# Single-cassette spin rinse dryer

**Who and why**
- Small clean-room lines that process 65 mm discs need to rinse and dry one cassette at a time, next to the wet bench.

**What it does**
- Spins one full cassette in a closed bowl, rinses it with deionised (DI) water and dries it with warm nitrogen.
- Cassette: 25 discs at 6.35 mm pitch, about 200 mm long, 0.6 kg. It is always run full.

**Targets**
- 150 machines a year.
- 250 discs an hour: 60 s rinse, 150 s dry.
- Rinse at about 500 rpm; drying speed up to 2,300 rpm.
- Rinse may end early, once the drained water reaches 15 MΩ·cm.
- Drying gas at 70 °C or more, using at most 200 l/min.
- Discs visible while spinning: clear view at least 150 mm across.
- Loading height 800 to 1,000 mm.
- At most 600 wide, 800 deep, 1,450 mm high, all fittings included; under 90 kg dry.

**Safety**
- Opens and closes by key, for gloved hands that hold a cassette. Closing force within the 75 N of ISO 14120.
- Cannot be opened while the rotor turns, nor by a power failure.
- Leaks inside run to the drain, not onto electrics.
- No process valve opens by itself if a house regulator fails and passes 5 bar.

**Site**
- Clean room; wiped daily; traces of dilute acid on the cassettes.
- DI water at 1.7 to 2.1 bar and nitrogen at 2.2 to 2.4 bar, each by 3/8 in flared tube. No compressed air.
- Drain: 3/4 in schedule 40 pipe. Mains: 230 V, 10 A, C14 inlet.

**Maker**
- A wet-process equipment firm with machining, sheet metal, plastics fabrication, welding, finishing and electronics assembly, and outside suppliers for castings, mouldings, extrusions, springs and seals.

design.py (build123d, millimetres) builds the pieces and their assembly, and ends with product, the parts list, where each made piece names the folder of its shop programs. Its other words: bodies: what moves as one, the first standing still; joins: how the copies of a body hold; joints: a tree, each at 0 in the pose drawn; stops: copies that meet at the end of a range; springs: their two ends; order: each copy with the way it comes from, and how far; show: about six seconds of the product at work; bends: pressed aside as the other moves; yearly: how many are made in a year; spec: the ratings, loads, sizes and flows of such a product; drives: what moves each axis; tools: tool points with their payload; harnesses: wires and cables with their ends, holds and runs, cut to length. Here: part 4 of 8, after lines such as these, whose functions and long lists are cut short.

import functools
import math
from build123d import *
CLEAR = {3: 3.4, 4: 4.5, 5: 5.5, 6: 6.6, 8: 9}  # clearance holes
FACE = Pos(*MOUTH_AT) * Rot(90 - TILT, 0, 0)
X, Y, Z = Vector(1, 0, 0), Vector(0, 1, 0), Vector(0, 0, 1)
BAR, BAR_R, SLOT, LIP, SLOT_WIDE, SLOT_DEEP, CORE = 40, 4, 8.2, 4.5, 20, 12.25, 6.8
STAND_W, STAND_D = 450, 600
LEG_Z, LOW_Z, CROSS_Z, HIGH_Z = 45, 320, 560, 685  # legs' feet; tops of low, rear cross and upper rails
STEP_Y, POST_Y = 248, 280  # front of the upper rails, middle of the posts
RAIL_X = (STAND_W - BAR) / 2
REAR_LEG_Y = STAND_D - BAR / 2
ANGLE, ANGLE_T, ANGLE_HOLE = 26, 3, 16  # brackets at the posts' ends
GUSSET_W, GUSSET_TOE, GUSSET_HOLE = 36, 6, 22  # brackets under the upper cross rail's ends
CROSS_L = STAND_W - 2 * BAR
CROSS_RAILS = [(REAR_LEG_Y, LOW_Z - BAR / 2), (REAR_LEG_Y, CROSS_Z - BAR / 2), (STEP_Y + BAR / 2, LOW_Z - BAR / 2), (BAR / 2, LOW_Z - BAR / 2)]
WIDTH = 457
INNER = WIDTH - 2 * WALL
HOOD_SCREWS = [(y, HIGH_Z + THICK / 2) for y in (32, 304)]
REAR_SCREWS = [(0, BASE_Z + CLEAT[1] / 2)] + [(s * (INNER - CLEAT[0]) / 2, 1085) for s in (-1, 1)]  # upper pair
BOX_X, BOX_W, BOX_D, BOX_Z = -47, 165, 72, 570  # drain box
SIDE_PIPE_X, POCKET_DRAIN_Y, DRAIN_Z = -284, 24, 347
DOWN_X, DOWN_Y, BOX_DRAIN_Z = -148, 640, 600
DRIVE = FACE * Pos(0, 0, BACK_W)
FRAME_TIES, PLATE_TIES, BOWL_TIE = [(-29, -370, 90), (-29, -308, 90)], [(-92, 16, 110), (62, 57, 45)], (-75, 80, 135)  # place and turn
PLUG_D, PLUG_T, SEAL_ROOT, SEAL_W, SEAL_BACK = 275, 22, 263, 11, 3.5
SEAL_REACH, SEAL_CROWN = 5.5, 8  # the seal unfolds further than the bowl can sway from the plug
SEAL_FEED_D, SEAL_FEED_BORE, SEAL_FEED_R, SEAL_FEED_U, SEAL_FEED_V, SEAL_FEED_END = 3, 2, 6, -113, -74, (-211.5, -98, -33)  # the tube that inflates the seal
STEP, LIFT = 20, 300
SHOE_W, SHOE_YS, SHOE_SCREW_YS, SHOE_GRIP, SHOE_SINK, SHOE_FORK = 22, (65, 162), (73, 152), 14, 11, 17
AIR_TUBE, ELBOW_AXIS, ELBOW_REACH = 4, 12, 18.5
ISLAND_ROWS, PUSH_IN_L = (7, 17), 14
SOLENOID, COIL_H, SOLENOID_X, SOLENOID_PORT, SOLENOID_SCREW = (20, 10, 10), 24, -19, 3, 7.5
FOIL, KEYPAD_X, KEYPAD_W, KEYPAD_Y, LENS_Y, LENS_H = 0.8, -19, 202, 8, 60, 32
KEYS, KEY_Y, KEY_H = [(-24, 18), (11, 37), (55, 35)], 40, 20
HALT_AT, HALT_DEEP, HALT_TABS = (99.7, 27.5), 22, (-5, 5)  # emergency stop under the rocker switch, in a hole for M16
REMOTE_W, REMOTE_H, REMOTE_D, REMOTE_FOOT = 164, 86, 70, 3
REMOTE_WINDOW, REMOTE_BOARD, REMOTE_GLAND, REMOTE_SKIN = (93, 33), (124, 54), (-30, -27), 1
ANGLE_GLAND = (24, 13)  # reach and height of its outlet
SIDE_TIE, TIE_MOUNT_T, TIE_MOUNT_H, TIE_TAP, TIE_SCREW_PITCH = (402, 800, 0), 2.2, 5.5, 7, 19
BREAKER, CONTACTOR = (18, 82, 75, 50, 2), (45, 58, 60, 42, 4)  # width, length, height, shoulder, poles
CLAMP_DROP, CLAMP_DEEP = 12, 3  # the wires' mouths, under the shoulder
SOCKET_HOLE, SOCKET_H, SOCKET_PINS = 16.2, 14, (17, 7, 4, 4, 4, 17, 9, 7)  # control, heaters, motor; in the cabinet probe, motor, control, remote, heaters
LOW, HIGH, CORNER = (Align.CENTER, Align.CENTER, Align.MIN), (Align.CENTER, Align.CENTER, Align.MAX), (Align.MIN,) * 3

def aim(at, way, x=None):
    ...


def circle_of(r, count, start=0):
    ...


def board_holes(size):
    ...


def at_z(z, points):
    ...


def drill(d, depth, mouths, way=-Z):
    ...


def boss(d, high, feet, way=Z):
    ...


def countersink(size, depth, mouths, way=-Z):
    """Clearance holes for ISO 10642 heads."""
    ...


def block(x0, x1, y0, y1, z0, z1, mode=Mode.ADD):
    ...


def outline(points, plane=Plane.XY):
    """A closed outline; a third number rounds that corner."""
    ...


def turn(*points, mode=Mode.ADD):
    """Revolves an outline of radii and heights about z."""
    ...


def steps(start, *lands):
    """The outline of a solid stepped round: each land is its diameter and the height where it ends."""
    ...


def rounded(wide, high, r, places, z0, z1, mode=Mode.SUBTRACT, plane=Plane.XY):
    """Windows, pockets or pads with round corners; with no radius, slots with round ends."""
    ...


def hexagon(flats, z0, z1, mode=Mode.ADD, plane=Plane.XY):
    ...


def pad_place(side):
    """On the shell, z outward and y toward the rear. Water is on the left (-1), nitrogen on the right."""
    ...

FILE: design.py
@functools.cache
def make_pilot_valve():
    """Its foot seals on the manifold with a moulded gasket; it exhausts through the top of its coil."""
    long, wide, high = SOLENOID
    with BuildPart() as part:
        Box(*SOLENOID, align=LOW)
        rounded(wide, wide, 1, [(0, 0)], high, high + COIL_H, Mode.ADD)
        drill(1.5, 5, [(s * SOLENOID_PORT, 0, 0) for s in (-1, 1)], Z)
        drill(2.2, high, [(s * SOLENOID_SCREW, 0, high) for s in (-1, 1)])
        drill(1.5, 4, [(-SOLENOID_PORT, 0, high + COIL_H)])
    return part.part


@functools.cache
def make_pilot_fitting():
    """Round push-in fitting, tightened by a key through its mouth."""
    with BuildPart() as part:
        turn(*steps(-4, (5, 0), (8.5, PUSH_IN_L - 2.5), (6.5, PUSH_IN_L - 1), (8, PUSH_IN_L)))
        hexagon(2.5, -4, PUSH_IN_L, Mode.SUBTRACT)
        drill(AIR_TUBE, 12, [(0, 0, PUSH_IN_L)])
    return part.part


@functools.cache
def make_socket(d, pins=0):
    """Its back is potted round its leads."""
    with BuildPart() as part:
        turn(*steps(-12, (d, 0), (d + 5, 3), (d + 1, SOCKET_H)))
        drill(d - 2, 10, [(0, 0, SOCKET_H)])
        boss(d - 5, 6 if pins else SOCKET_H, [(0, 0, 0)])
        if pins:
            boss(1, SOCKET_H - 1, at_z(0, circle_of(4, pins - 1) + [(0, 0)]))
    return part.part


@functools.cache
def make_gland():
    with BuildPart() as part:
        turn((0, -8), (6, -8), (6, 5.5), (8.35, 5.5), (8.35, 16), (6, 22), (0, 22))
        hexagon(15, 0, 3.5)
        drill(6.5, 30, [(0, 0, 22)])
    return part.part


def make_angle_gland():
    with BuildPart() as part:
        turn(*steps(-8, (12, 0), (14, ANGLE_GLAND[1] + 8)))
        hexagon(15, 0, 3.5)
        boss(13, ANGLE_GLAND[0], [(0, 0, ANGLE_GLAND[1])], X)
        hexagon(15, 11, ANGLE_GLAND[0] - 3, plane=Plane((0, 0, ANGLE_GLAND[1]), x_dir=Y, z_dir=X))
        drill(7.5, ANGLE_GLAND[1] + 12, [(0, 0, -8)], Z)
        drill(6.5, ANGLE_GLAND[0], [(0, 0, ANGLE_GLAND[1])], X)
    return part.part


def make_door_seal():
    """Vented, its crown folds back into its foot, flush with the plug."""
    root, foot, tip, side = SEAL_ROOT / 2, PLUG_D / 2, PLUG_D / 2 + SEAL_REACH, (SEAL_W - SEAL_CROWN) / 2
    half = [(root, 0, 0), (foot, 0, 0), (foot, side, 0), (tip, side, 3)]
    with BuildPart() as part:
        turn(*half, *[(r, SEAL_W - z, corner) for r, z, corner in half[::-1]])
        drill(SEAL_FEED_D - 0.1, SEAL_W / 2, [(SEAL_FEED_U, SEAL_FEED_V, SEAL_W)])
    return part.part


def make_emergency_stop_body():
    """Its yellow collar is the ground for the red head."""
    with BuildPart() as part:
        turn(*steps(-HALT_DEEP, (14.5, -12), (16, 0), (32, 2)))
        for x in HALT_TABS:
            block(x - 0.4, x + 0.4, -2.4, 2.4, -HALT_DEEP - 7.5, -HALT_DEEP)
    return part.part


def make_emergency_stop_head():
    with BuildPart() as part:
        turn((0, 2), (6, 2), (6, 8), (15, 12), (15, 20, 3), (0, 20))
    return part.part


def make_keypad():
    with BuildPart() as part:
        block(KEYPAD_X - KEYPAD_W / 2, KEYPAD_X + KEYPAD_W / 2, KEYPAD_Y, LENS_Y, 0, FOIL)
        for x, wide in KEYS:  # embossed rims
            rounded(wide, KEY_H, 4, [(x, KEY_Y)], FOIL, FOIL + 0.5, Mode.ADD)
            rounded(wide - 2.4, KEY_H - 2.4, 2.8, [(x, KEY_Y)], FOIL, FOIL + 0.5)
            boss(8, 0.5, [(x + dx, KEY_Y, FOIL) for dx in ((-wide / 4, wide / 4) if wide > KEY_H else (0,))])
    return part.part


def make_remote_keypad():
    with BuildPart() as part:
        Box(*REMOTE_BOARD, FOIL, align=HIGH)
        rounded(14, 22, 2, [(17.5 * k, 0) for k in range(-2, 3)], 0, 0.8, Mode.ADD)
        drill(3.2, FOIL, at_z(0, board_holes(REMOTE_BOARD)))
    return part.part


@functools.cache
def make_rubber_foot():
    with BuildPart() as part:
        Cone(4.2, 5, REMOTE_FOOT, align=HIGH)
        Cylinder(2.6, 5, align=LOW)
    return part.part


@functools.cache
def make_tie_mount():
    with BuildPart() as part:
        rounded(28, 28, 2, [(0, 0)], 0, TIE_MOUNT_T, Mode.ADD)
        Box(6, 10, TIE_MOUNT_H, align=LOW)
        block(-5, 5, -3, 3, TIE_MOUNT_T, TIE_MOUNT_T + 2, Mode.SUBTRACT)
        countersink(3, TIE_MOUNT_T, at_z(TIE_MOUNT_T, circle_of(TIE_SCREW_PITCH / 2, 2)))
    return part.part


def din_rail(length, pitch):
    half = [(13.5, 0), (13.5, 6.5), (17.5, 6.5), (17.5, 7.5), (12.5, 7.5), (12.5, 1)]  # EN 60715, 35 x 7.5
    with BuildPart() as part:
        extrude(outline(half + [(-x, z) for x, z in half[::-1]], Plane.XZ), amount=length / 2, both=True)
        drill(CLEAR[4], 1, [(0, s * pitch / 2, 1) for s in (-1, 1)])
    return part.part


def pole_ys(wide, poles):
    return [wide * ((k + 0.5) / poles - 0.5) for k in range(poles)]


@functools.cache
def rail_unit(wide, long, high, shoulder, poles):
    """A unit that clips on the rail, which runs along y under it."""
    half = [(16.9, 4), (long / 2, 4), (long / 2, shoulder), (long / 4, shoulder), (long / 4, high)]
    grip = [(17.55, 7.5), (17.55, 6.45), (16.9, 6.45)]
    with BuildPart() as part:
        extrude(outline(grip + half + [(-x, z) for x, z in (grip + half)[::-1]], Plane.XZ), amount=wide / 2, both=True)
        for s in (-1, 1):
            drill(min(6, wide / poles - 1.5), 6, [(s * 0.38 * long, y, shoulder) for y in pole_ys(wide, poles)])
            drill(min(6, wide / poles - 0.4), CLAMP_DEEP, [(s * long / 2, y, shoulder - CLAMP_DROP) for y in pole_ys(wide, poles)], -s * X)
    return part.part


def make_circuit_breaker():
    high = BREAKER[2]
    with BuildPart() as part:
        add(rail_unit(*BREAKER))
        block(2, 8, -6, 6, high, high + 8)  # toggle
        boss(6, 1.5, [(-12, 0, high)])  # test button
    return part.part


# ---------------------------------------------------------------- bought units, to their data sheets

AIR_CYLINDER_ROUND_BORE = 16  # piston diameter
AIR_CYLINDER_ROUND_STROKE = LIFT  # stroke
AIR_CYLINDER_ROUND_TUBE = 17.3  # barrel diameter
AIR_CYLINDER_ROUND_D = 20  # end caps' diameter
AIR_CYLINDER_ROUND_CAP = 12  # end caps' length
AIR_CYLINDER_ROUND_BE = 16  # nose thread
AIR_CYLINDER_ROUND_BP = 1.5  # its pitch
AIR_CYLINDER_ROUND_BF = 17  # its length
AIR_CYLINDER_ROUND_ROD = 6  # rod diameter
AIR_CYLINDER_ROUND_WF = 22  # shoulder to the rod's thread, drawn in
AIR_CYLINDER_ROUND_KK = 6  # rod thread
AIR_CYLINDER_ROUND_PITCH = 1  # its pitch
AIR_CYLINDER_ROUND_AM = 16  # its length
AIR_CYLINDER_ROUND_SW = 5  # rod's spanner flats
AIR_CYLINDER_ROUND_PIVOT = LIFT + 60  # shoulder to the rear pivot, with the stroke
AIR_CYLINDER_ROUND_EW = 12  # rear eye's width
AIR_CYLINDER_ROUND_CD = 6  # rear pivot's hole
AIR_CYLINDER_ROUND_EYE = 8  # rear eye's radius

AIR_CYLINDER_ROUND_PORT = 5  # port thread's outside diameter


def make_air_cylinder_round_body():
    end = AIR_CYLINDER_ROUND_EYE - AIR_CYLINDER_ROUND_PIVOT  # rear cap's face
    with BuildPart() as body:
        with Locations((0, 0, -AIR_CYLINDER_ROUND_CAP / 2), (0, 0, end + AIR_CYLINDER_ROUND_CAP / 2)):
            Cylinder(AIR_CYLINDER_ROUND_D / 2, AIR_CYLINDER_ROUND_CAP)
        chamfer(body.edges(), 0.5)
        with Locations((0, 0, end / 2)):
            Cylinder(AIR_CYLINDER_ROUND_TUBE / 2, -end - AIR_CYLINDER_ROUND_CAP)
        with Locations((0, 0, -AIR_CYLINDER_ROUND_CAP + 1), (0, 0, end + AIR_CYLINDER_ROUND_CAP - 1)):
            Cylinder(AIR_CYLINDER_ROUND_TUBE / 2 + 0.5, 4)  # barrel rolled into the caps
        with Locations((0, 0, AIR_CYLINDER_ROUND_BF / 2)):
            Cylinder(AIR_CYLINDER_ROUND_BE / 2, AIR_CYLINDER_ROUND_BF)
        chamfer(body.edges().group_by(Axis.Z)[-1], AIR_CYLINDER_ROUND_BP * 0.6)
        with Locations((0, 0, end - AIR_CYLINDER_ROUND_EYE / 2)):
            Box(AIR_CYLINDER_ROUND_EW, 2 * AIR_CYLINDER_ROUND_EYE, AIR_CYLINDER_ROUND_EYE)
        with Locations(Location((0, 0, -AIR_CYLINDER_ROUND_PIVOT), (0, 90, 0))):
            Cylinder(AIR_CYLINDER_ROUND_EYE, AIR_CYLINDER_ROUND_EW)
            Cylinder(AIR_CYLINDER_ROUND_CD / 2, 2 * AIR_CYLINDER_ROUND_EW, mode=Mode.SUBTRACT)
        with Locations((0, 0, end / 2)):
            Cylinder(AIR_CYLINDER_ROUND_BORE / 2, -end - 2 * AIR_CYLINDER_ROUND_CAP, mode=Mode.SUBTRACT)
        with Locations((0, 0, AIR_CYLINDER_ROUND_BF - AIR_CYLINDER_ROUND_CAP)):
            Cylinder(AIR_CYLINDER_ROUND_ROD / 2 + 0.1, 2 * AIR_CYLINDER_ROUND_BF, mode=Mode.SUBTRACT)
        with Locations(Location((0, AIR_CYLINDER_ROUND_D / 2, -AIR_CYLINDER_ROUND_CAP / 2), (90, 0, 0)), Location((0, AIR_CYLINDER_ROUND_D / 2, end + AIR_CYLINDER_ROUND_CAP / 2), (90, 0, 0))):
            Cylinder(AIR_CYLINDER_ROUND_PORT / 2, 10, mode=Mode.SUBTRACT)
    return body.part


def make_air_cylinder_round_rod():
    low = AIR_CYLINDER_ROUND_EYE - AIR_CYLINDER_ROUND_PIVOT + AIR_CYLINDER_ROUND_CAP + 0.1
    with BuildPart() as rod:
        with Locations((0, 0, low)):
            Cylinder(AIR_CYLINDER_ROUND_BORE / 2 - 0.1, -AIR_CYLINDER_ROUND_CAP - AIR_CYLINDER_ROUND_STROKE - low - 0.1, align=(Align.CENTER, Align.CENTER, Align.MIN))  # piston
            Cylinder(AIR_CYLINDER_ROUND_ROD / 2, AIR_CYLINDER_ROUND_WF - low, align=(Align.CENTER, Align.CENTER, Align.MIN))
        flat = AIR_CYLINDER_ROUND_WF - AIR_CYLINDER_ROUND_BF - 0.5
        with Locations((AIR_CYLINDER_ROUND_SW, 0, AIR_CYLINDER_ROUND_WF - flat / 2), (-AIR_CYLINDER_ROUND_SW, 0, AIR_CYLINDER_ROUND_WF - flat / 2)):
            Box(AIR_CYLINDER_ROUND_SW, AIR_CYLINDER_ROUND_ROD, flat, mode=Mode.SUBTRACT)  # spanner flats
        with Locations((0, 0, AIR_CYLINDER_ROUND_WF + AIR_CYLINDER_ROUND_AM / 2)):
            Cylinder(AIR_CYLINDER_ROUND_KK / 2, AIR_CYLINDER_ROUND_AM)
        chamfer(rod.edges().group_by(Axis.Z)[-1], AIR_CYLINDER_ROUND_PITCH * 0.6)
    return rod.part


FRAMELESS_MOTOR_OD = 85  # stator's outer diameter
FRAMELESS_MOTOR_STACK = 23  # length of the lamination stack
FRAMELESS_MOTOR_LEN = 34.0  # stator's length over both end windings
FRAMELESS_MOTOR_GAP_D = 63  # stator's inner diameter
FRAMELESS_MOTOR_GAP = 0.6  # air gap between rotor and stator
FRAMELESS_MOTOR_BORE = 51  # rotor's bore
FRAMELESS_MOTOR_RIM = 2.2  # bare rim on the stack's end faces, outside the windings
FRAMELESS_MOTOR_SLOTS = 18  # stator slots
FRAMELESS_MOTOR_POLES = 20  # rotor poles
FRAMELESS_MOTOR_HALL = 3  # Hall sensors, hung from a board over the upper windings down to the rotor's magnets; 0 if none
FRAMELESS_MOTOR_BOARD = 2.5  # height that the sensor board adds at +z
FRAMELESS_MOTOR_WIRE = 2  # phase lead's outer diameter


def make_frameless_motor_stack():
    with BuildPart() as stack:
        with Locations((0, 0, FRAMELESS_MOTOR_STACK / 2)):
            Cylinder(FRAMELESS_MOTOR_OD / 2, FRAMELESS_MOTOR_STACK)
            Cylinder(FRAMELESS_MOTOR_GAP_D / 2, FRAMELESS_MOTOR_STACK, mode=Mode.SUBTRACT)
        with Locations((0, 0, FRAMELESS_MOTOR_STACK / 2)):
            with PolarLocations(FRAMELESS_MOTOR_GAP_D / 2, FRAMELESS_MOTOR_SLOTS):
                Box(2.4, 1.2, FRAMELESS_MOTOR_STACK, mode=Mode.SUBTRACT)  # slot mouths between the teeth
    return stack.part


def make_frameless_motor_windings():
    tall = (FRAMELESS_MOTOR_LEN - FRAMELESS_MOTOR_STACK) / 2
    outer, inner = FRAMELESS_MOTOR_OD / 2 - FRAMELESS_MOTOR_RIM, FRAMELESS_MOTOR_GAP_D / 2 + 1.3
    with BuildPart() as windings:
        for z in (-tall / 2, FRAMELESS_MOTOR_STACK + tall / 2):
            with Locations((0, 0, z)):
                Cylinder(outer, tall)
                Cylinder(inner, tall, mode=Mode.SUBTRACT)
        ends = windings.edges().filter_by(GeomType.CIRCLE).group_by(Axis.Z)
        chamfer(ends[0] + ends[-1], tall * 0.3)
        for z in (-tall, FRAMELESS_MOTOR_STACK + tall):
            with Locations((0, 0, z)):
                with PolarLocations((outer + inner) / 2, FRAMELESS_MOTOR_SLOTS):
                    Box(outer - inner + 2, 0.5 + FRAMELESS_MOTOR_OD / 150, tall * 1.5, mode=Mode.SUBTRACT)  # between the coils
    return windings.part


def make_frameless_motor_rotor():
    outer = FRAMELESS_MOTOR_GAP_D / 2 - FRAMELESS_MOTOR_GAP
    with BuildPart() as rotor:
        with Locations((0, 0, FRAMELESS_MOTOR_STACK / 2)):
            Cylinder(outer, FRAMELESS_MOTOR_STACK + 4)  # the magnets stand 2 mm out at each end
            Cylinder(FRAMELESS_MOTOR_BORE / 2, FRAMELESS_MOTOR_STACK + 4, mode=Mode.SUBTRACT)
            with PolarLocations(outer, FRAMELESS_MOTOR_POLES):
                Box((outer - FRAMELESS_MOTOR_BORE / 2) * 1.1, 0.5, FRAMELESS_MOTOR_STACK + 4, mode=Mode.SUBTRACT)  # between the magnets
    return rotor.part


def make_frameless_motor_leads():
    top = (FRAMELESS_MOTOR_LEN + FRAMELESS_MOTOR_STACK) / 2
    mid = (FRAMELESS_MOTOR_OD / 2 - FRAMELESS_MOTOR_RIM + FRAMELESS_MOTOR_GAP_D / 2 + 1.3) / 2
    with BuildPart() as leads:
        for k in (-1, 0, 1):  # three phases; the first 15 mm of about 300
            with Locations(Location((0, 0, 0), (0, 0, 180 + (k + 0.5) * 360 / FRAMELESS_MOTOR_SLOTS)) * Location((mid, 0, top + 7.5))):
                Cylinder(FRAMELESS_MOTOR_WIRE / 2, 15)
        if FRAMELESS_MOTOR_HALL:
            with BuildPart(mode=Mode.ADD):
                with Locations((0, 0, top + 0.6)):
                    Cylinder(mid + 2, 1.2)
                    Cylinder(FRAMELESS_MOTOR_GAP_D / 2 + 0.4, 1.2, mode=Mode.SUBTRACT)
                    Box(FRAMELESS_MOTOR_OD, FRAMELESS_MOTOR_OD, 9, align=(Align.MAX, Align.CENTER, Align.CENTER), mode=Mode.SUBTRACT)
                for k in (-1, 0, 1):  # the sensors reach down beside the magnets' ends, 120 electrical degrees apart
                    with Locations(Location((0, 0, 0), (0, 0, k * 240 / FRAMELESS_MOTOR_POLES)) * Location((FRAMELESS_MOTOR_GAP_D / 2 + 0.65, 0, FRAMELESS_MOTOR_STACK + 0.2))):
                        Box(1, 2.8, top + 0.8 - FRAMELESS_MOTOR_STACK, align=(Align.CENTER, Align.CENTER, Align.MIN))
                for k in (-2, -1, 0, 1, 2):
                    with Locations((mid, k * 1.4, top + FRAMELESS_MOTOR_BOARD / 2)):
                        Box(1.2, 1.2, FRAMELESS_MOTOR_BOARD)  # pads of the five thin sensor leads
    return leads.part


RUBBER_BUFFER_D = 30  # diameter
RUBBER_BUFFER_H = 20  # height over the plates, without studs
RUBBER_BUFFER_THREAD = 8  # thread, major diameter
RUBBER_BUFFER_PLATE = 2  # thickness of the plates
RUBBER_BUFFER_LOW_STUD = [20]  # stud below the lower plate, none in kind C
RUBBER_BUFFER_LOW_NUT = []  # depth of the tapped hole in the lower plate, none in kinds A and B
RUBBER_BUFFER_TOP_STUD = [20]  # stud above the upper plate, none in kinds B and C
RUBBER_BUFFER_TOP_NUT = []  # depth of the tapped hole in the upper plate, none in kind A


def rubber_buffer_helper(studs, nuts):
    low = (Align.CENTER, Align.CENTER, Align.MIN)
    with BuildPart() as plate:
        Cylinder(RUBBER_BUFFER_D / 2 - 0.3, RUBBER_BUFFER_PLATE, align=low)
        for length in studs:
            with Locations((0, 0, -length)):
                Cylinder(RUBBER_BUFFER_THREAD / 2, length + 0.1, align=low)
            chamfer(plate.faces().sort_by(Axis.Z)[0].edges(), 0.12 * RUBBER_BUFFER_THREAD)
        for depth in nuts:  # a closed bush, riveted in the plate and buried in the rubber
            Cylinder(0.78 * RUBBER_BUFFER_THREAD, depth + 1, align=low)
            Cylinder(RUBBER_BUFFER_THREAD / 2, depth, align=low, mode=Mode.SUBTRACT)
    return plate.part


def make_rubber_buffer_lower_plate():
    return rubber_buffer_helper(RUBBER_BUFFER_LOW_STUD, RUBBER_BUFFER_LOW_NUT)


def make_rubber_buffer_rubber_body():
    with BuildPart() as rubber:
        with Locations((0, 0, RUBBER_BUFFER_H / 2)):
            Cylinder(RUBBER_BUFFER_D / 2, RUBBER_BUFFER_H - 2 * RUBBER_BUFFER_PLATE)
        for depth in RUBBER_BUFFER_LOW_NUT:
            Cylinder(0.78 * RUBBER_BUFFER_THREAD + 0.02, 2 * depth + 2.04, mode=Mode.SUBTRACT)
        for depth in RUBBER_BUFFER_TOP_NUT:
            with Locations((0, 0, RUBBER_BUFFER_H)):
                Cylinder(0.78 * RUBBER_BUFFER_THREAD + 0.02, 2 * depth + 2.04, mode=Mode.SUBTRACT)
    return rubber.part


def make_rubber_buffer_upper_plate():
    with BuildPart() as plate:
        with Locations(Location((0, 0, RUBBER_BUFFER_H), (180, 0, 0))):
            add(rubber_buffer_helper(RUBBER_BUFFER_TOP_STUD, RUBBER_BUFFER_TOP_NUT))
    return plate.part


SLOT_NUT_HAMMER_THREAD = 6  # thread diameter
SLOT_NUT_HAMMER_L = 19  # length of the hammer head, across the groove
SLOT_NUT_HAMMER_W = 7.8  # width of the head, which passes the opening
SLOT_NUT_HAMMER_B = 5  # thickness under the lips
SLOT_NUT_HAMMER_BEVEL = 2.5  # bevel at the head's lower ends
SLOT_NUT_HAMMER_RIB = 2.2  # height of the neck that stands in the opening


def make_slot_nut_hammer_nut():
    with BuildPart() as nut:
        with BuildSketch(Plane.YZ):
            with BuildLine():
                Polyline((-SLOT_NUT_HAMMER_L / 2, 0), (-SLOT_NUT_HAMMER_L / 2, SLOT_NUT_HAMMER_BEVEL - SLOT_NUT_HAMMER_B), (SLOT_NUT_HAMMER_BEVEL - SLOT_NUT_HAMMER_L / 2, -SLOT_NUT_HAMMER_B), (SLOT_NUT_HAMMER_L / 2 - SLOT_NUT_HAMMER_BEVEL, -SLOT_NUT_HAMMER_B), (SLOT_NUT_HAMMER_L / 2, SLOT_NUT_HAMMER_BEVEL - SLOT_NUT_HAMMER_B), (SLOT_NUT_HAMMER_L / 2, 0), close=True)
            make_face()
        extrude(amount=SLOT_NUT_HAMMER_W / 2, both=True)
        with BuildSketch() as plan:
            Rectangle(SLOT_NUT_HAMMER_W, SLOT_NUT_HAMMER_L)
            fillet([v for v in plan.vertices() if v.X * v.Y > 0], SLOT_NUT_HAMMER_W * 0.45)  # two corners are round, so that it can turn one way
        extrude(amount=-SLOT_NUT_HAMMER_B, mode=Mode.INTERSECT)
        with BuildSketch() as neck:
            Rectangle(SLOT_NUT_HAMMER_W, SLOT_NUT_HAMMER_W)
            fillet([v for v in neck.vertices() if v.X * v.Y > 0], SLOT_NUT_HAMMER_W * 0.45)  # the neck's other corners stop it at a quarter turn
        extrude(amount=SLOT_NUT_HAMMER_RIB)
        Cylinder(SLOT_NUT_HAMMER_THREAD / 2, 4 * SLOT_NUT_HAMMER_B, mode=Mode.SUBTRACT)
    return nut.part


FLANGED_BUSH_BORE = 16  # shaft diameter
FLANGED_BUSH_OD = 18  # housing bore
FLANGED_BUSH_L = 17  # length in all, flange included
FLANGED_BUSH_FLANGE = 24  # flange diameter
FLANGED_BUSH_T = 1  # flange thickness
FLANGED_BUSH_CH = 0.8  # length of the lead-in outside


def make_flanged_bush_bush():
    with BuildPart() as bush:
        with Locations((0, 0, FLANGED_BUSH_T - FLANGED_BUSH_L)):
            Cylinder(FLANGED_BUSH_OD / 2, FLANGED_BUSH_L, align=(Align.CENTER, Align.CENTER, Align.MIN))
        chamfer(bush.edges().filter_by(GeomType.CIRCLE).sort_by(Axis.Z)[0], FLANGED_BUSH_CH, FLANGED_BUSH_CH * math.tan(math.radians(30)), reference=bush.faces().filter_by(GeomType.CYLINDER)[0])
        Cylinder(FLANGED_BUSH_FLANGE / 2, FLANGED_BUSH_T, align=(Align.CENTER, Align.CENTER, Align.MIN))
        Cylinder(FLANGED_BUSH_BORE / 2, 3 * FLANGED_BUSH_L, mode=Mode.SUBTRACT)
        rims = bush.edges().filter_by(GeomType.CIRCLE)
        chamfer(rims.group_by(Axis.Z)[-1].sort_by(SortBy.RADIUS)[0], 0.3 * FLANGED_BUSH_T)
        fillet(rims.group_by(Axis.Z)[-1].sort_by(SortBy.RADIUS)[-1], 0.2 * FLANGED_BUSH_T)
    return bush.part


LINEAR_BALL_BUSH_SHAFT = 10  # shaft diameter (h6, hardened)
LINEAR_BALL_BUSH_D = 19  # outer diameter
LINEAR_BALL_BUSH_L = 29  # length
LINEAR_BALL_BUSH_SPAN = 22  # over the retaining ring grooves; 0 where there are none
LINEAR_BALL_BUSH_RING = 1.3  # groove width
LINEAR_BALL_BUSH_ROOT = 18  # groove diameter
LINEAR_BALL_BUSH_FLANGE = 0  # flange diameter; 0 where there is none
LINEAR_BALL_BUSH_FT = 0  # flange thickness
LINEAR_BALL_BUSH_PCD = 0  # flange holes' circle
LINEAR_BALL_BUSH_HOLE = 0  # flange hole
LINEAR_BALL_BUSH_HEAD = 0  # counterbore diameter
LINEAR_BALL_BUSH_SINK = 0  # counterbore depth
LINEAR_BALL_BUSH_OPEN = 0  # angle of the opening; 0 where the bush is closed


def make_linear_ball_bush_bush():
    low = (Align.CENTER, Align.CENTER, Align.MIN)
    with BuildPart() as bush:
        Cylinder(LINEAR_BALL_BUSH_D / 2, LINEAR_BALL_BUSH_L, align=low)
        chamfer(bush.edges().filter_by(GeomType.CIRCLE), LINEAR_BALL_BUSH_D * 0.02)
        if LINEAR_BALL_BUSH_SPAN:  # grooves for retaining rings
            with Locations((0, 0, LINEAR_BALL_BUSH_L / 2 - LINEAR_BALL_BUSH_SPAN / 2), (0, 0, LINEAR_BALL_BUSH_L / 2 + LINEAR_BALL_BUSH_SPAN / 2 - LINEAR_BALL_BUSH_RING)):
                Cylinder(LINEAR_BALL_BUSH_D, LINEAR_BALL_BUSH_RING, align=low, mode=Mode.SUBTRACT)
                Cylinder(LINEAR_BALL_BUSH_ROOT / 2, LINEAR_BALL_BUSH_RING, align=low)
        if LINEAR_BALL_BUSH_FLANGE:
            Cylinder(LINEAR_BALL_BUSH_FLANGE / 2, LINEAR_BALL_BUSH_FT, align=low)
            with Locations(Plane.XY.rotated((180, 0, 0))):
                with PolarLocations(LINEAR_BALL_BUSH_PCD / 2, 4, 45):
                    CounterBoreHole(LINEAR_BALL_BUSH_HOLE / 2, LINEAR_BALL_BUSH_HEAD / 2, LINEAR_BALL_BUSH_SINK, LINEAR_BALL_BUSH_FT)
        with Locations((0, 0, 0), (0, 0, LINEAR_BALL_BUSH_L - LINEAR_BALL_BUSH_D * 0.03)):  # the end seals lie a little inside the sleeve
            Cylinder(LINEAR_BALL_BUSH_D * 0.3 + LINEAR_BALL_BUSH_SHAFT * 0.2, LINEAR_BALL_BUSH_D * 0.03, align=low, mode=Mode.SUBTRACT)
        Cylinder(LINEAR_BALL_BUSH_SHAFT / 2 + 0.02, LINEAR_BALL_BUSH_L, align=low, mode=Mode.SUBTRACT)
        if LINEAR_BALL_BUSH_OPEN:  # a wedge cut away for the shaft's supports
            with BuildSketch():
                Polygon((0, 0), (-LINEAR_BALL_BUSH_D * math.tan(math.radians(LINEAR_BALL_BUSH_OPEN / 2)), -LINEAR_BALL_BUSH_D), (LINEAR_BALL_BUSH_D * math.tan(math.radians(LINEAR_BALL_BUSH_OPEN / 2)), -LINEAR_BALL_BUSH_D), align=None)
            extrude(amount=LINEAR_BALL_BUSH_L, mode=Mode.SUBTRACT)
    return bush.part.moved(Location((0, 0, -LINEAR_BALL_BUSH_FT)))  # the flange's seat comes to z = 0


LIT_ROCKER_SWITCH_L = 21  # rim length, in front of the panel
LIT_ROCKER_SWITCH_W = 15  # rim width
LIT_ROCKER_SWITCH_RIM = 2  # rim thickness
LIT_ROCKER_SWITCH_CUT_L = 19.2  # cut-out length
LIT_ROCKER_SWITCH_CUT_W = 13  # cut-out width
LIT_ROCKER_SWITCH_PANEL_MIN = 0.8  # thinnest panel
LIT_ROCKER_SWITCH_PANEL_MAX = 3  # thickest panel
LIT_ROCKER_SWITCH_DEPTH = 12.5  # body depth behind the panel's front, without the tabs
LIT_ROCKER_SWITCH_TILT = 10  # tilt of the rocker to either side
LIT_ROCKER_SWITCH_TAB_W = 4.8  # width of the push-on tabs
LIT_ROCKER_SWITCH_TAB_L = 7.5  # length of the tabs
LIT_ROCKER_SWITCH_TABS = [[-7, 0], [0, 0], [7, 0]]  # tabs' places, x and y


def make_lit_rocker_switch_housing():
    with BuildPart() as housing:
        with Locations((0, 0, LIT_ROCKER_SWITCH_RIM / 2)):
            Box(LIT_ROCKER_SWITCH_L, LIT_ROCKER_SWITCH_W, LIT_ROCKER_SWITCH_RIM)
        fillet(housing.edges().filter_by(Axis.Z), 1)
        chamfer(housing.faces().sort_by(Axis.Z)[-1].edges(), 0.5)
        with Locations((0, 0, -LIT_ROCKER_SWITCH_DEPTH / 2)):
            Box(LIT_ROCKER_SWITCH_CUT_L - 0.3, LIT_ROCKER_SWITCH_CUT_W - 0.3, LIT_ROCKER_SWITCH_DEPTH)
        with BuildSketch(Plane.XZ):  # snap wedges at both ends; their slopes take every panel thickness
            end = LIT_ROCKER_SWITCH_CUT_L / 2
            Polygon((end - 0.2, -LIT_ROCKER_SWITCH_PANEL_MIN), (end + 0.1, -LIT_ROCKER_SWITCH_PANEL_MIN), (end + 0.6, -LIT_ROCKER_SWITCH_PANEL_MAX), (end - 0.2, -LIT_ROCKER_SWITCH_DEPTH * 0.65), align=None)
            mirror(about=Plane.YZ)
        extrude(amount=LIT_ROCKER_SWITCH_CUT_W * 0.22, both=True)
        with Locations((0, 0, -2.5 - LIT_ROCKER_SWITCH_L / 10)):  # well for the rocker
            Box(LIT_ROCKER_SWITCH_CUT_L - 2.3, LIT_ROCKER_SWITCH_CUT_W - 1.7, LIT_ROCKER_SWITCH_L, align=(Align.CENTER, Align.CENTER, Align.MIN), mode=Mode.SUBTRACT)
        with Locations(Location((0, 0, LIT_ROCKER_SWITCH_RIM / 2), (90, 0, 0))):
            Cylinder(0.65, LIT_ROCKER_SWITCH_CUT_W - 0.8, mode=Mode.SUBTRACT)  # the rocker's pivots snap in here
        with Locations(*[(x, y, -LIT_ROCKER_SWITCH_DEPTH - LIT_ROCKER_SWITCH_TAB_L / 2) for x, y in LIT_ROCKER_SWITCH_TABS]):
            Box(0.8, LIT_ROCKER_SWITCH_TAB_W, LIT_ROCKER_SWITCH_TAB_L)
        with Locations(*[Location((x, y, -LIT_ROCKER_SWITCH_DEPTH - LIT_ROCKER_SWITCH_TAB_L * 0.6), (0, 90, 0)) for x, y in LIT_ROCKER_SWITCH_TABS]):
            Cylinder(LIT_ROCKER_SWITCH_TAB_W / 7, 2, mode=Mode.SUBTRACT)
    return housing.part


def make_lit_rocker_switch_rocker():
    r, slope = LIT_ROCKER_SWITCH_CUT_L / 2 - 1.3, math.tan(math.radians(LIT_ROCKER_SWITCH_TILT))
    top = LIT_ROCKER_SWITCH_RIM / 2 + 0.3  # height of the V's bottom above the pivot
    with BuildPart() as level:
        with BuildSketch(Plane.XZ):
            Circle(r)
            Polygon((0, top), (r, top + r * slope), (r, -2), (-r, -2), (-r, top + r * slope), align=None, mode=Mode.INTERSECT)
        extrude(amount=LIT_ROCKER_SWITCH_CUT_W / 2 - 1, both=True)
        with Locations(Location((0, 0, 0), (90, 0, 0))):
            Cylinder(0.6, LIT_ROCKER_SWITCH_CUT_W - 0.9)
        with BuildSketch(Plane(Location((0.55 * r, 0, top + 0.55 * r * slope), (0, -LIT_ROCKER_SWITCH_TILT, 0)))):
            Rectangle(r * 0.4, 0.6)  # I: on
        extrude(amount=-0.2, mode=Mode.SUBTRACT)
        with BuildSketch(Plane(Location((-0.55 * r, 0, top + 0.55 * r * slope), (0, LIT_ROCKER_SWITCH_TILT, 0)))):
            Circle(r * 0.2)  # O: off
            Circle(r * 0.2 - 0.5, mode=Mode.SUBTRACT)
        extrude(amount=-0.2, mode=Mode.SUBTRACT)
    with BuildPart() as rocker:
        with Locations(Location((0, 0, LIT_ROCKER_SWITCH_RIM / 2), (0, -LIT_ROCKER_SWITCH_TILT, 0))):
            add(level.part)
    return rocker.part


SERVO_DRIVE_W = 40  # width
SERVO_DRIVE_H = 168  # height
SERVO_DRIVE_D = 170  # depth
SERVO_DRIVE_HX = 0  # holes apart across; 0: one column in the middle
SERVO_DRIVE_HY = 156.0  # holes apart upright
SERVO_DRIVE_HOLE = 5  # screw hole
SERVO_DRIVE_SINK = 51  # depth of the heat sink


def make_servo_drive_sink():
    with BuildPart() as sink:
        Box(SERVO_DRIVE_W, SERVO_DRIVE_H, 3, align=(Align.CENTER, Align.CENTER, Align.MIN))  # back plate
        Box(SERVO_DRIVE_W, SERVO_DRIVE_H - 5 * SERVO_DRIVE_HOLE, SERVO_DRIVE_SINK, align=(Align.CENTER, Align.CENTER, Align.MIN))
        with Locations((0, 0, 5)):
            with GridLocations(SERVO_DRIVE_W / 8, 1, 7, 1):
                Box(SERVO_DRIVE_W / 14, SERVO_DRIVE_H, SERVO_DRIVE_SINK - 9, align=(Align.CENTER, Align.CENTER, Align.MIN), mode=Mode.SUBTRACT)  # air ways between the fins
        with GridLocations(max(SERVO_DRIVE_HX, 1), SERVO_DRIVE_HY, 2 if SERVO_DRIVE_HX else 1, 2):
            Cylinder(SERVO_DRIVE_HOLE / 2, 20, mode=Mode.SUBTRACT)
    return sink.part


def make_servo_drive_housing():
    high = SERVO_DRIVE_H - 5 * SERVO_DRIVE_HOLE
    with BuildPart() as housing:
        with Locations((0, 0, SERVO_DRIVE_SINK)):
            Box(SERVO_DRIVE_W, high, SERVO_DRIVE_D - SERVO_DRIVE_SINK - 2, align=(Align.CENTER, Align.CENTER, Align.MIN))
        fillet(housing.edges().filter_by(Axis.Y).group_by(Axis.Z)[-1], 4)
        with Locations((0, high / 2, (SERVO_DRIVE_SINK + SERVO_DRIVE_D) / 2), (0, -high / 2, (SERVO_DRIVE_SINK + SERVO_DRIVE_D) / 2)):
            with GridLocations(SERVO_DRIVE_W / 8, 1, 6, 1):
                Box(SERVO_DRIVE_W / 20, 4, (SERVO_DRIVE_D - SERVO_DRIVE_SINK) * 0.5, mode=Mode.SUBTRACT)  # vents
        with Locations((0, high * 0.4, SERVO_DRIVE_D - 2)):
            Box(SERVO_DRIVE_W * 0.8, high * 0.12, 2, align=(Align.CENTER, Align.CENTER, Align.MIN))  # display and keys
        with Locations(*[(SERVO_DRIVE_W * 0.2, high * y, SERVO_DRIVE_D - 2) for y in (0.2, 0.05, -0.12, -0.32)]):
            Box(12, high * 0.11, 8, mode=Mode.SUBTRACT)  # sockets for bus, signals and encoder
        with Locations((-SERVO_DRIVE_W * 0.2, -high * 0.08, SERVO_DRIVE_D - 2)):
            Box(min(SERVO_DRIVE_W * 0.3, 30), high * 0.62, 10, mode=Mode.SUBTRACT)  # power and motor terminals
    return housing.part


SOLID_STATE_RELAY_L = 60  # length
SOLID_STATE_RELAY_W = 45  # width
SOLID_STATE_RELAY_H = 23  # height
SOLID_STATE_RELAY_BASE = 3  # metal base's thickness
SOLID_STATE_RELAY_PITCH = 47.6  # between the two mounting holes
SOLID_STATE_RELAY_HOLE = 4.5  # mounting hole, and slot at the other end
SOLID_STATE_RELAY_TY = 12.7  # terminals, from the middle line
SOLID_STATE_RELAY_M1 = 4  # mains terminal screws, M
SOLID_STATE_RELAY_M2 = 3  # control terminal screws, M


def make_solid_state_relay_base():
    with BuildPart() as base:
        with Locations((0, 0, SOLID_STATE_RELAY_BASE / 2)):
            Box(SOLID_STATE_RELAY_L, SOLID_STATE_RELAY_W, SOLID_STATE_RELAY_BASE)
        fillet(base.edges().filter_by(Axis.Z), 2)
        with Locations((-SOLID_STATE_RELAY_PITCH / 2, 0, SOLID_STATE_RELAY_BASE), (SOLID_STATE_RELAY_PITCH / 2, 0, SOLID_STATE_RELAY_BASE)):
            Hole(SOLID_STATE_RELAY_HOLE / 2)
        with Locations((SOLID_STATE_RELAY_PITCH / 2 + 10, 0, SOLID_STATE_RELAY_BASE / 2)):
            Box(20, SOLID_STATE_RELAY_HOLE, SOLID_STATE_RELAY_BASE, mode=Mode.SUBTRACT)
    return base.part


def make_solid_state_relay_body():
    tall = SOLID_STATE_RELAY_H - SOLID_STATE_RELAY_BASE
    seat = SOLID_STATE_RELAY_BASE + 0.55 * tall  # the terminals' level
    with BuildPart() as body:
        with Locations((0, 0, SOLID_STATE_RELAY_BASE + tall / 2)):
            Box(SOLID_STATE_RELAY_L - 1, SOLID_STATE_RELAY_W - 1, tall)
        fillet(body.edges().filter_by(Axis.Z), 2)
        fillet(body.faces().sort_by(Axis.Z)[-1].edges(), 0.8)
        for end in (-1, 1):
            with Locations((end * SOLID_STATE_RELAY_PITCH / 2, 0, SOLID_STATE_RELAY_BASE + tall / 2)):  # room for the mounting screw's head
                Cylinder(SOLID_STATE_RELAY_HOLE + 0.5, tall, mode=Mode.SUBTRACT)
            with Locations((end * (SOLID_STATE_RELAY_PITCH / 2 + 10), 0, SOLID_STATE_RELAY_BASE + tall / 2)):
                Box(20, 2 * SOLID_STATE_RELAY_HOLE + 1, tall, mode=Mode.SUBTRACT)
            with Locations(*[(end * (SOLID_STATE_RELAY_PITCH / 2 + 3), side * SOLID_STATE_RELAY_TY, seat + 10) for side in (-1, 1)]):
                Box(17, 11, 20, mode=Mode.SUBTRACT)
        with Locations((8, 0, SOLID_STATE_RELAY_H)):
            Cylinder(1.5, 2, mode=Mode.SUBTRACT)
    return body.part


def make_solid_state_relay_terminals():
    seat = SOLID_STATE_RELAY_BASE + 0.55 * (SOLID_STATE_RELAY_H - SOLID_STATE_RELAY_BASE)
    with BuildPart() as terminals:
        for end, size in ((-1, SOLID_STATE_RELAY_M1), (1, SOLID_STATE_RELAY_M2)):
            for side in (-1, 1):
                with Locations((end * (SOLID_STATE_RELAY_PITCH / 2 + 0.5), side * SOLID_STATE_RELAY_TY, seat + 0.5)):
                    Box(10, 9, 1)
                with Locations((end * (SOLID_STATE_RELAY_PITCH / 2 + 0.5), side * SOLID_STATE_RELAY_TY, seat + 1 + 0.35 * size)):
                    Cylinder(size, 0.7 * size)
                with Locations((end * (SOLID_STATE_RELAY_PITCH / 2 + 0.5), side * SOLID_STATE_RELAY_TY, seat + 1 + 0.7 * size)):
                    Box(0.3 * size, 1.3 * size, 0.6 * size, mode=Mode.SUBTRACT)
                    Box(1.3 * size, 0.3 * size, 0.6 * size, mode=Mode.SUBTRACT)
    return terminals.part


POWER_SUPPLY_ENCLOSED_L = 99  # length
POWER_SUPPLY_ENCLOSED_W = 82  # width
POWER_SUPPLY_ENCLOSED_H = 30  # height
POWER_SUPPLY_ENCLOSED_HOLES = [[-37.0, -31.0], [-37.0, 31.0], [37.0, -31.0], [37.0, 31.0]]  # threaded holes in the base, x and y
POWER_SUPPLY_ENCLOSED_THREAD = 3  # their thread
POWER_SUPPLY_ENCLOSED_SCREW_IN = 3  # how deep a screw may enter the base
POWER_SUPPLY_ENCLOSED_ENDS = 5  # screw terminals
POWER_SUPPLY_ENCLOSED_PITCH = 9.5  # terminals, centre to centre
POWER_SUPPLY_ENCLOSED_STEP = 17  # length of the terminals' end
POWER_SUPPLY_ENCLOSED_VENTS = [8, 8]  # ventilation holes along and across
POWER_SUPPLY_ENCLOSED_VENT_X = -8.5  # middle of the ventilation holes
POWER_SUPPLY_ENCLOSED_FAN = []  # fan diameter; none if it cools by itself


def make_power_supply_enclosed_supply():
    edge = POWER_SUPPLY_ENCLOSED_L / 2 - POWER_SUPPLY_ENCLOSED_STEP  # the cover ends here, the terminals begin
    side = -POWER_SUPPLY_ENCLOSED_W / 2 + 3 + POWER_SUPPLY_ENCLOSED_ENDS * POWER_SUPPLY_ENCLOSED_PITCH / 2  # middle of the terminals
    low = Align.CENTER, Align.CENTER, Align.MIN
    with BuildPart() as supply:
        with Locations((-POWER_SUPPLY_ENCLOSED_STEP / 2, 0, 0)):
            Box(POWER_SUPPLY_ENCLOSED_L - POWER_SUPPLY_ENCLOSED_STEP, POWER_SUPPLY_ENCLOSED_W, POWER_SUPPLY_ENCLOSED_H, align=low)
        Box(POWER_SUPPLY_ENCLOSED_L, POWER_SUPPLY_ENCLOSED_W, 1.5, align=low)
        with Locations((edge + POWER_SUPPLY_ENCLOSED_STEP / 2 - 1, side, 0)):
            Box(POWER_SUPPLY_ENCLOSED_STEP - 2, POWER_SUPPLY_ENCLOSED_ENDS * POWER_SUPPLY_ENCLOSED_PITCH + 1.5, POWER_SUPPLY_ENCLOSED_H - 13, align=low)
        with Locations(*[(edge + POWER_SUPPLY_ENCLOSED_STEP / 2 - 1, side + (k - POWER_SUPPLY_ENCLOSED_ENDS / 2) * POWER_SUPPLY_ENCLOSED_PITCH, 0) for k in range(POWER_SUPPLY_ENCLOSED_ENDS + 1)]):
            Box(POWER_SUPPLY_ENCLOSED_STEP - 2, 1.5, POWER_SUPPLY_ENCLOSED_H - 5, align=low)
        with Locations(*[(edge + POWER_SUPPLY_ENCLOSED_STEP / 2, side + (k + 0.5 - POWER_SUPPLY_ENCLOSED_ENDS / 2) * POWER_SUPPLY_ENCLOSED_PITCH, POWER_SUPPLY_ENCLOSED_H - 13) for k in range(POWER_SUPPLY_ENCLOSED_ENDS)]):
            Cylinder(POWER_SUPPLY_ENCLOSED_PITCH * 0.35, 2.5, align=low)  # terminal screws
        with Locations(*[(edge + POWER_SUPPLY_ENCLOSED_STEP / 2, side + (k + 0.5 - POWER_SUPPLY_ENCLOSED_ENDS / 2) * POWER_SUPPLY_ENCLOSED_PITCH, POWER_SUPPLY_ENCLOSED_H - 10.5) for k in range(POWER_SUPPLY_ENCLOSED_ENDS)]):
            Box(POWER_SUPPLY_ENCLOSED_PITCH * 0.6, 1, 1.6, mode=Mode.SUBTRACT)
        with Locations(Location((edge, POWER_SUPPLY_ENCLOSED_W / 2 - 5, POWER_SUPPLY_ENCLOSED_H / 2), (0, 90, 0))):
            Cylinder(2.5, 4, align=low)  # trims the output voltage
        with Locations((POWER_SUPPLY_ENCLOSED_VENT_X, 0, POWER_SUPPLY_ENCLOSED_H)):
            with GridLocations(8, 8, *POWER_SUPPLY_ENCLOSED_VENTS):
                Cylinder(2.5, 2, mode=Mode.SUBTRACT)
        for fan in POWER_SUPPLY_ENCLOSED_FAN:
            with BuildSketch(Plane.XY.offset(POWER_SUPPLY_ENCLOSED_H)):
                with Locations((-POWER_SUPPLY_ENCLOSED_L / 2 + fan / 2 + 8, 0)):
                    for r in (1, 0.78, 0.56):
                        Circle(r * fan / 2)
                        Circle(r * fan / 2 - 4, mode=Mode.SUBTRACT)
                    Rectangle(fan, 3, mode=Mode.SUBTRACT)
                    Rectangle(3, fan, mode=Mode.SUBTRACT)
            extrude(amount=-1, mode=Mode.SUBTRACT)
        with Locations(*[(x, y, 0) for x, y in POWER_SUPPLY_ENCLOSED_HOLES]):
            Cylinder(POWER_SUPPLY_ENCLOSED_THREAD, POWER_SUPPLY_ENCLOSED_SCREW_IN + 1, align=low)
            Cylinder(POWER_SUPPLY_ENCLOSED_THREAD / 2, POWER_SUPPLY_ENCLOSED_SCREW_IN, align=low, mode=Mode.SUBTRACT)
    return supply.part


IEC_INLET_W = 31  # overall width
IEC_INLET_H = 36  # overall height
IEC_INLET_CORE = 31  # width of the flange without its screw lugs
IEC_INLET_T = 3  # flange thickness
IEC_INLET_CUT_W = 27.5  # cut-out width
IEC_INLET_CUT_H = 32  # cut-out height
IEC_INLET_CUT_R = 2  # largest corner radius of the cut-out
IEC_INLET_SCREWS = []  # screws from the middle, along x; none if it snaps in
IEC_INLET_SCREW = 3.4  # screw hole, countersunk for M3
IEC_INLET_CLIPS = [-1, 1]  # sides with a snap, -1 and 1; none if it is screwed
IEC_INLET_PANEL = 2  # panel thickness (snap-in: exact, screwed: the most)
IEC_INLET_INLET_Y = 5  # middle of the inlet above the middle of the cut-out
IEC_INLET_FUSE_Y = [-10.2]  # middle of the fuse drawer; none without a fuse
IEC_INLET_BEHIND = 24  # depth of the body behind the panel's outside
IEC_INLET_TAB = 6.3  # tab width, 0.8 thick
IEC_INLET_TAB_L = 8  # tab length


def make_iec_inlet_inlet():
    floor = IEC_INLET_T - 16.5  # the pins stand on it
    with BuildPart() as inlet:
        with BuildSketch():
            RectangleRounded(IEC_INLET_CORE, IEC_INLET_H, 2)
            for x in IEC_INLET_SCREWS:
                with Locations((x, 0)):
                    Circle(IEC_INLET_W / 2 - abs(x))
            make_hull()
        extrude(amount=IEC_INLET_T)
        with BuildSketch():
            RectangleRounded(IEC_INLET_CUT_W - 0.4, IEC_INLET_CUT_H - 0.4, IEC_INLET_CUT_R + 0.3)
        extrude(amount=-IEC_INLET_BEHIND)
        with BuildSketch(Plane.XY.offset(IEC_INLET_T)):
            with Locations((0, IEC_INLET_INLET_Y)):
                Polygon((-12.3, -8.3), (12.3, -8.3), (12.3, 3.3), (7.3, 8.3), (-7.3, 8.3), (-12.3, 3.3), align=None)
        extrude(amount=-16.5, mode=Mode.SUBTRACT)
        with Locations((-7, IEC_INLET_INLET_Y - 2, floor - 0.5), (7, IEC_INLET_INLET_Y - 2, floor - 0.5), (0, IEC_INLET_INLET_Y + 2, floor - 0.5)):
            Box(2, 4, 15.5, align=(Align.CENTER, Align.CENTER, Align.MIN))
        with Locations((-7, IEC_INLET_INLET_Y - 2, -IEC_INLET_BEHIND), (7, IEC_INLET_INLET_Y - 2, -IEC_INLET_BEHIND), (0, IEC_INLET_INLET_Y + 2, -IEC_INLET_BEHIND)):
            Box(0.8, IEC_INLET_TAB, 2 * IEC_INLET_TAB_L)
        for x in IEC_INLET_SCREWS:
            with Locations((x, 0, IEC_INLET_T)):
                CounterSinkHole(IEC_INLET_SCREW / 2, 3.2)
        for side in IEC_INLET_CLIPS:  # snaps that spring out behind the panel
            with BuildSketch(Plane.XZ):
                Polygon((side * (IEC_INLET_CUT_W / 2 - 0.5), -IEC_INLET_PANEL - 0.1), (side * (IEC_INLET_CUT_W / 2 + 1), -IEC_INLET_PANEL - 0.1), (side * (IEC_INLET_CUT_W / 2 - 0.5), -IEC_INLET_PANEL - 7), align=None)
            extrude(amount=4, both=True)
        for y in IEC_INLET_FUSE_Y:
            with BuildSketch(Plane.XY.offset(IEC_INLET_T)):
                with Locations((0, y)):
                    Rectangle(24, 8)
                    Rectangle(23, 7, mode=Mode.SUBTRACT)
                with Locations((0, y + 3)):
                    Rectangle(7, 2)  # notch to pull the drawer out
            extrude(amount=-1.5, mode=Mode.SUBTRACT)
    return inlet.part


FAN_S = 40  # side of the square frame
FAN_T = 10  # depth of the frame
FAN_P = 32  # pitch of the four screw holes
FAN_HOLE = 3.5  # screw hole
FAN_FL = 5  # thickness of each of the two flanges
FAN_BORE = 37.4  # air duct's inner diameter
FAN_HUB = 21  # rotor hub's diameter
FAN_BLADES = 7  # blades
FAN_ARMS = 3  # struts that hold the motor
FAN_ARM = 2  # depth of the struts
FAN_WIRE = 1.2  # lead's outer diameter


def make_fan_frame():
    with BuildPart() as frame:
        with BuildSketch(Plane.XY, Plane.XY.offset(FAN_T - FAN_FL)):
            RectangleRounded(FAN_S, FAN_S, (FAN_S - FAN_P) * 0.42)
        extrude(amount=FAN_FL)
        with Locations((0, 0, FAN_T / 2)):
            Cylinder(FAN_S / 2 - 0.2, FAN_T)
            Cylinder(FAN_BORE / 2, FAN_T, mode=Mode.SUBTRACT)
        with Locations((0, 0, FAN_ARM / 2)):
            Cylinder(FAN_HUB / 2, FAN_ARM)  # motor's base, with the circuit board inside
        reach = (FAN_BORE + 1 - FAN_HUB) / 2 + 1
        for k in range(FAN_ARMS):
            with Locations(Location((0, 0, 0), (0, 0, 360 / FAN_ARMS * k - 90)) * Location((FAN_HUB / 2 - 1 + reach / 2, 0, FAN_ARM / 2))):
                Box(reach, 2 * FAN_WIRE + 1.4, FAN_ARM)
        with Locations(*[(x, y, FAN_T / 2) for x in (-FAN_P / 2, FAN_P / 2) for y in (-FAN_P / 2, FAN_P / 2)]):
            Cylinder(FAN_HOLE / 2, FAN_T, mode=Mode.SUBTRACT)
        with Locations((0, -FAN_HUB / 2 + 1 - FAN_S / 2, FAN_WIRE / 2)):
            Box(2 * FAN_WIRE + 0.1, FAN_S, FAN_WIRE + 0.1, mode=Mode.SUBTRACT)  # the leads' channel, out through the flange
    return frame.part


def make_fan_rotor():
    low, high = FAN_ARM + 0.4, FAN_T - 0.5
    tall, tip = high - low - 0.8, FAN_BORE / 2 - 0.012 * FAN_S - 0.1
    with BuildPart() as blade:
        for r, lean in ((FAN_HUB / 2 - 0.6, 48), (tip + 2, 28)):
            c, s = math.cos(math.radians(lean)), math.sin(math.radians(lean))
            half = tall / s / 2 * 0.94
            with BuildSketch(Plane((r, 0, (low + high) / 2), (0, c, s), (1, 0, 0))):
                with BuildLine():
                    ThreePointArc((-half, 0), (0, half * 0.14 + 0.5 + FAN_S / 150), (half, 0))
                    ThreePointArc((half, 0), (0, half * 0.14), (-half, 0))
                make_face()
        loft()
        with Locations((0, 0, (low + high) / 2)):
            Cylinder(tip, high - low, mode=Mode.INTERSECT)
    with BuildPart() as rotor:
        with Locations((0, 0, (low + high) / 2)):
            Cylinder(FAN_HUB / 2, high - low)
        fillet(rotor.edges().group_by(Axis.Z)[-1], FAN_HUB * 0.04)
        for k in range(FAN_BLADES):
            add(blade.part.rotate(Axis.Z, 360 / FAN_BLADES * k))
    return rotor.part


def make_fan_leads():
    start, end = -FAN_HUB / 2 + 0.9, -FAN_S / 2 - 12  # the first 12 mm of about 300
    with BuildPart() as leads:
        with Locations(*[Location((x, (start + end) / 2, FAN_WIRE / 2), (90, 0, 0)) for x in (-FAN_WIRE / 2, FAN_WIRE / 2)]):
            Cylinder(FAN_WIRE / 2 - 0.02, start - end)
    return leads.part


# ---------------------------------------------------------------- places

SIDES = (-1, 1)
FLIP = Rot(180, 0, 0)
REARWARD = Rot(-90, 0, 0)  # on the face: y to the rear, z up the slope
LOW_MID, UPPER_MID = LOW_Z - BAR / 2, HIGH_Z - BAR / 2
LEGS = [(s * RAIL_X, y) for y in (BAR / 2, REAR_LEG_Y) for s in SIDES]
POSTS = [(s * RAIL_X, POST_Y) for s in SIDES]
CROSS_ENDS = [((s * CROSS_L / 2, y, z), s * X) for y, z in CROSS_RAILS for s in SIDES]
RAIL_ENDS = [((s * RAIL_X, STAND_D - BAR, LOW_MID), Y) for s in SIDES]
LEG_ENDS = [((x, y, (LOW_Z if y < STEP_Y else HIGH_Z) - BAR), Z) for x, y in LEGS]
POST_ENDS = [((x, y, z), way) for x, y in POSTS for z, way in ((LOW_Z, -Z), (HIGH_Z - BAR, Z))]
ANGLES = [Pos(x, y + BAR / 2, z) * Rot(0, 180 * (way == Z), 0) for (x, y, z), way in POST_ENDS]
ANGLE_SEATS = [place * seat for seat in (aim((0, 0, ANGLE_HOLE), Y, Z), aim((0, ANGLE_HOLE, 0), Z, Y)) for place in ANGLES]
GUSSETS = [aim((s * CROSS_L / 2, REAR_LEG_Y, CROSS_Z - BAR), -Z, -s * Y) for s in SIDES]

GUSSET_SEATS = [place * seat for seat in (aim((0, 0, GUSSET_HOLE), Y, Z), aim((0, GUSSET_HOLE, 0), Z, Y)) for place in GUSSETS]
CAPS = [aim((s * RAIL_X, y, z), way, X) for y, z, way in ((0, LOW_MID, -Y), (STEP_Y, UPPER_MID, -Y), (STAND_D, UPPER_MID, Y)) for s in SIDES]
SHOE_SCREWS = [(s * RAIL_X, y) for y in SHOE_SCREW_YS[::-1] for s in SIDES]
ELBOWS = [aim((SIDE_PIPE_X, POCKET_DRAIN_Y, DRAIN_Z), Y, X), aim((SIDE_PIPE_X, DOWN_Y, DRAIN_Z), -Y, X), aim((DOWN_X, DOWN_Y, BOX_DRAIN_Z), -Z, X)]
POCKET_OUTLET, BOX_OUTLET = aim((-WIDTH / 2, POCKET_DRAIN_Y, DRAIN_Z), -X), aim((BOX_X, DOWN_Y, BOX_DRAIN_Z), -X)
CLEATS = [aim((s * INNER / 2, *HOOD_SCREWS[0]), s * X, Z) for s in SIDES] + [aim((x, STAND_D, z), Y, X) for x, z in REAR_SCREWS]
TIES = [aim((-WIDTH / 2, *SIDE_TIE[:2]), -X, Y), DRIVE * Pos(*BOWL_TIE[:2]) * Rot(0, 0, BOWL_TIE[2]) * FLIP]

PADS = [FACE * pad_place(s) for s in SIDES]
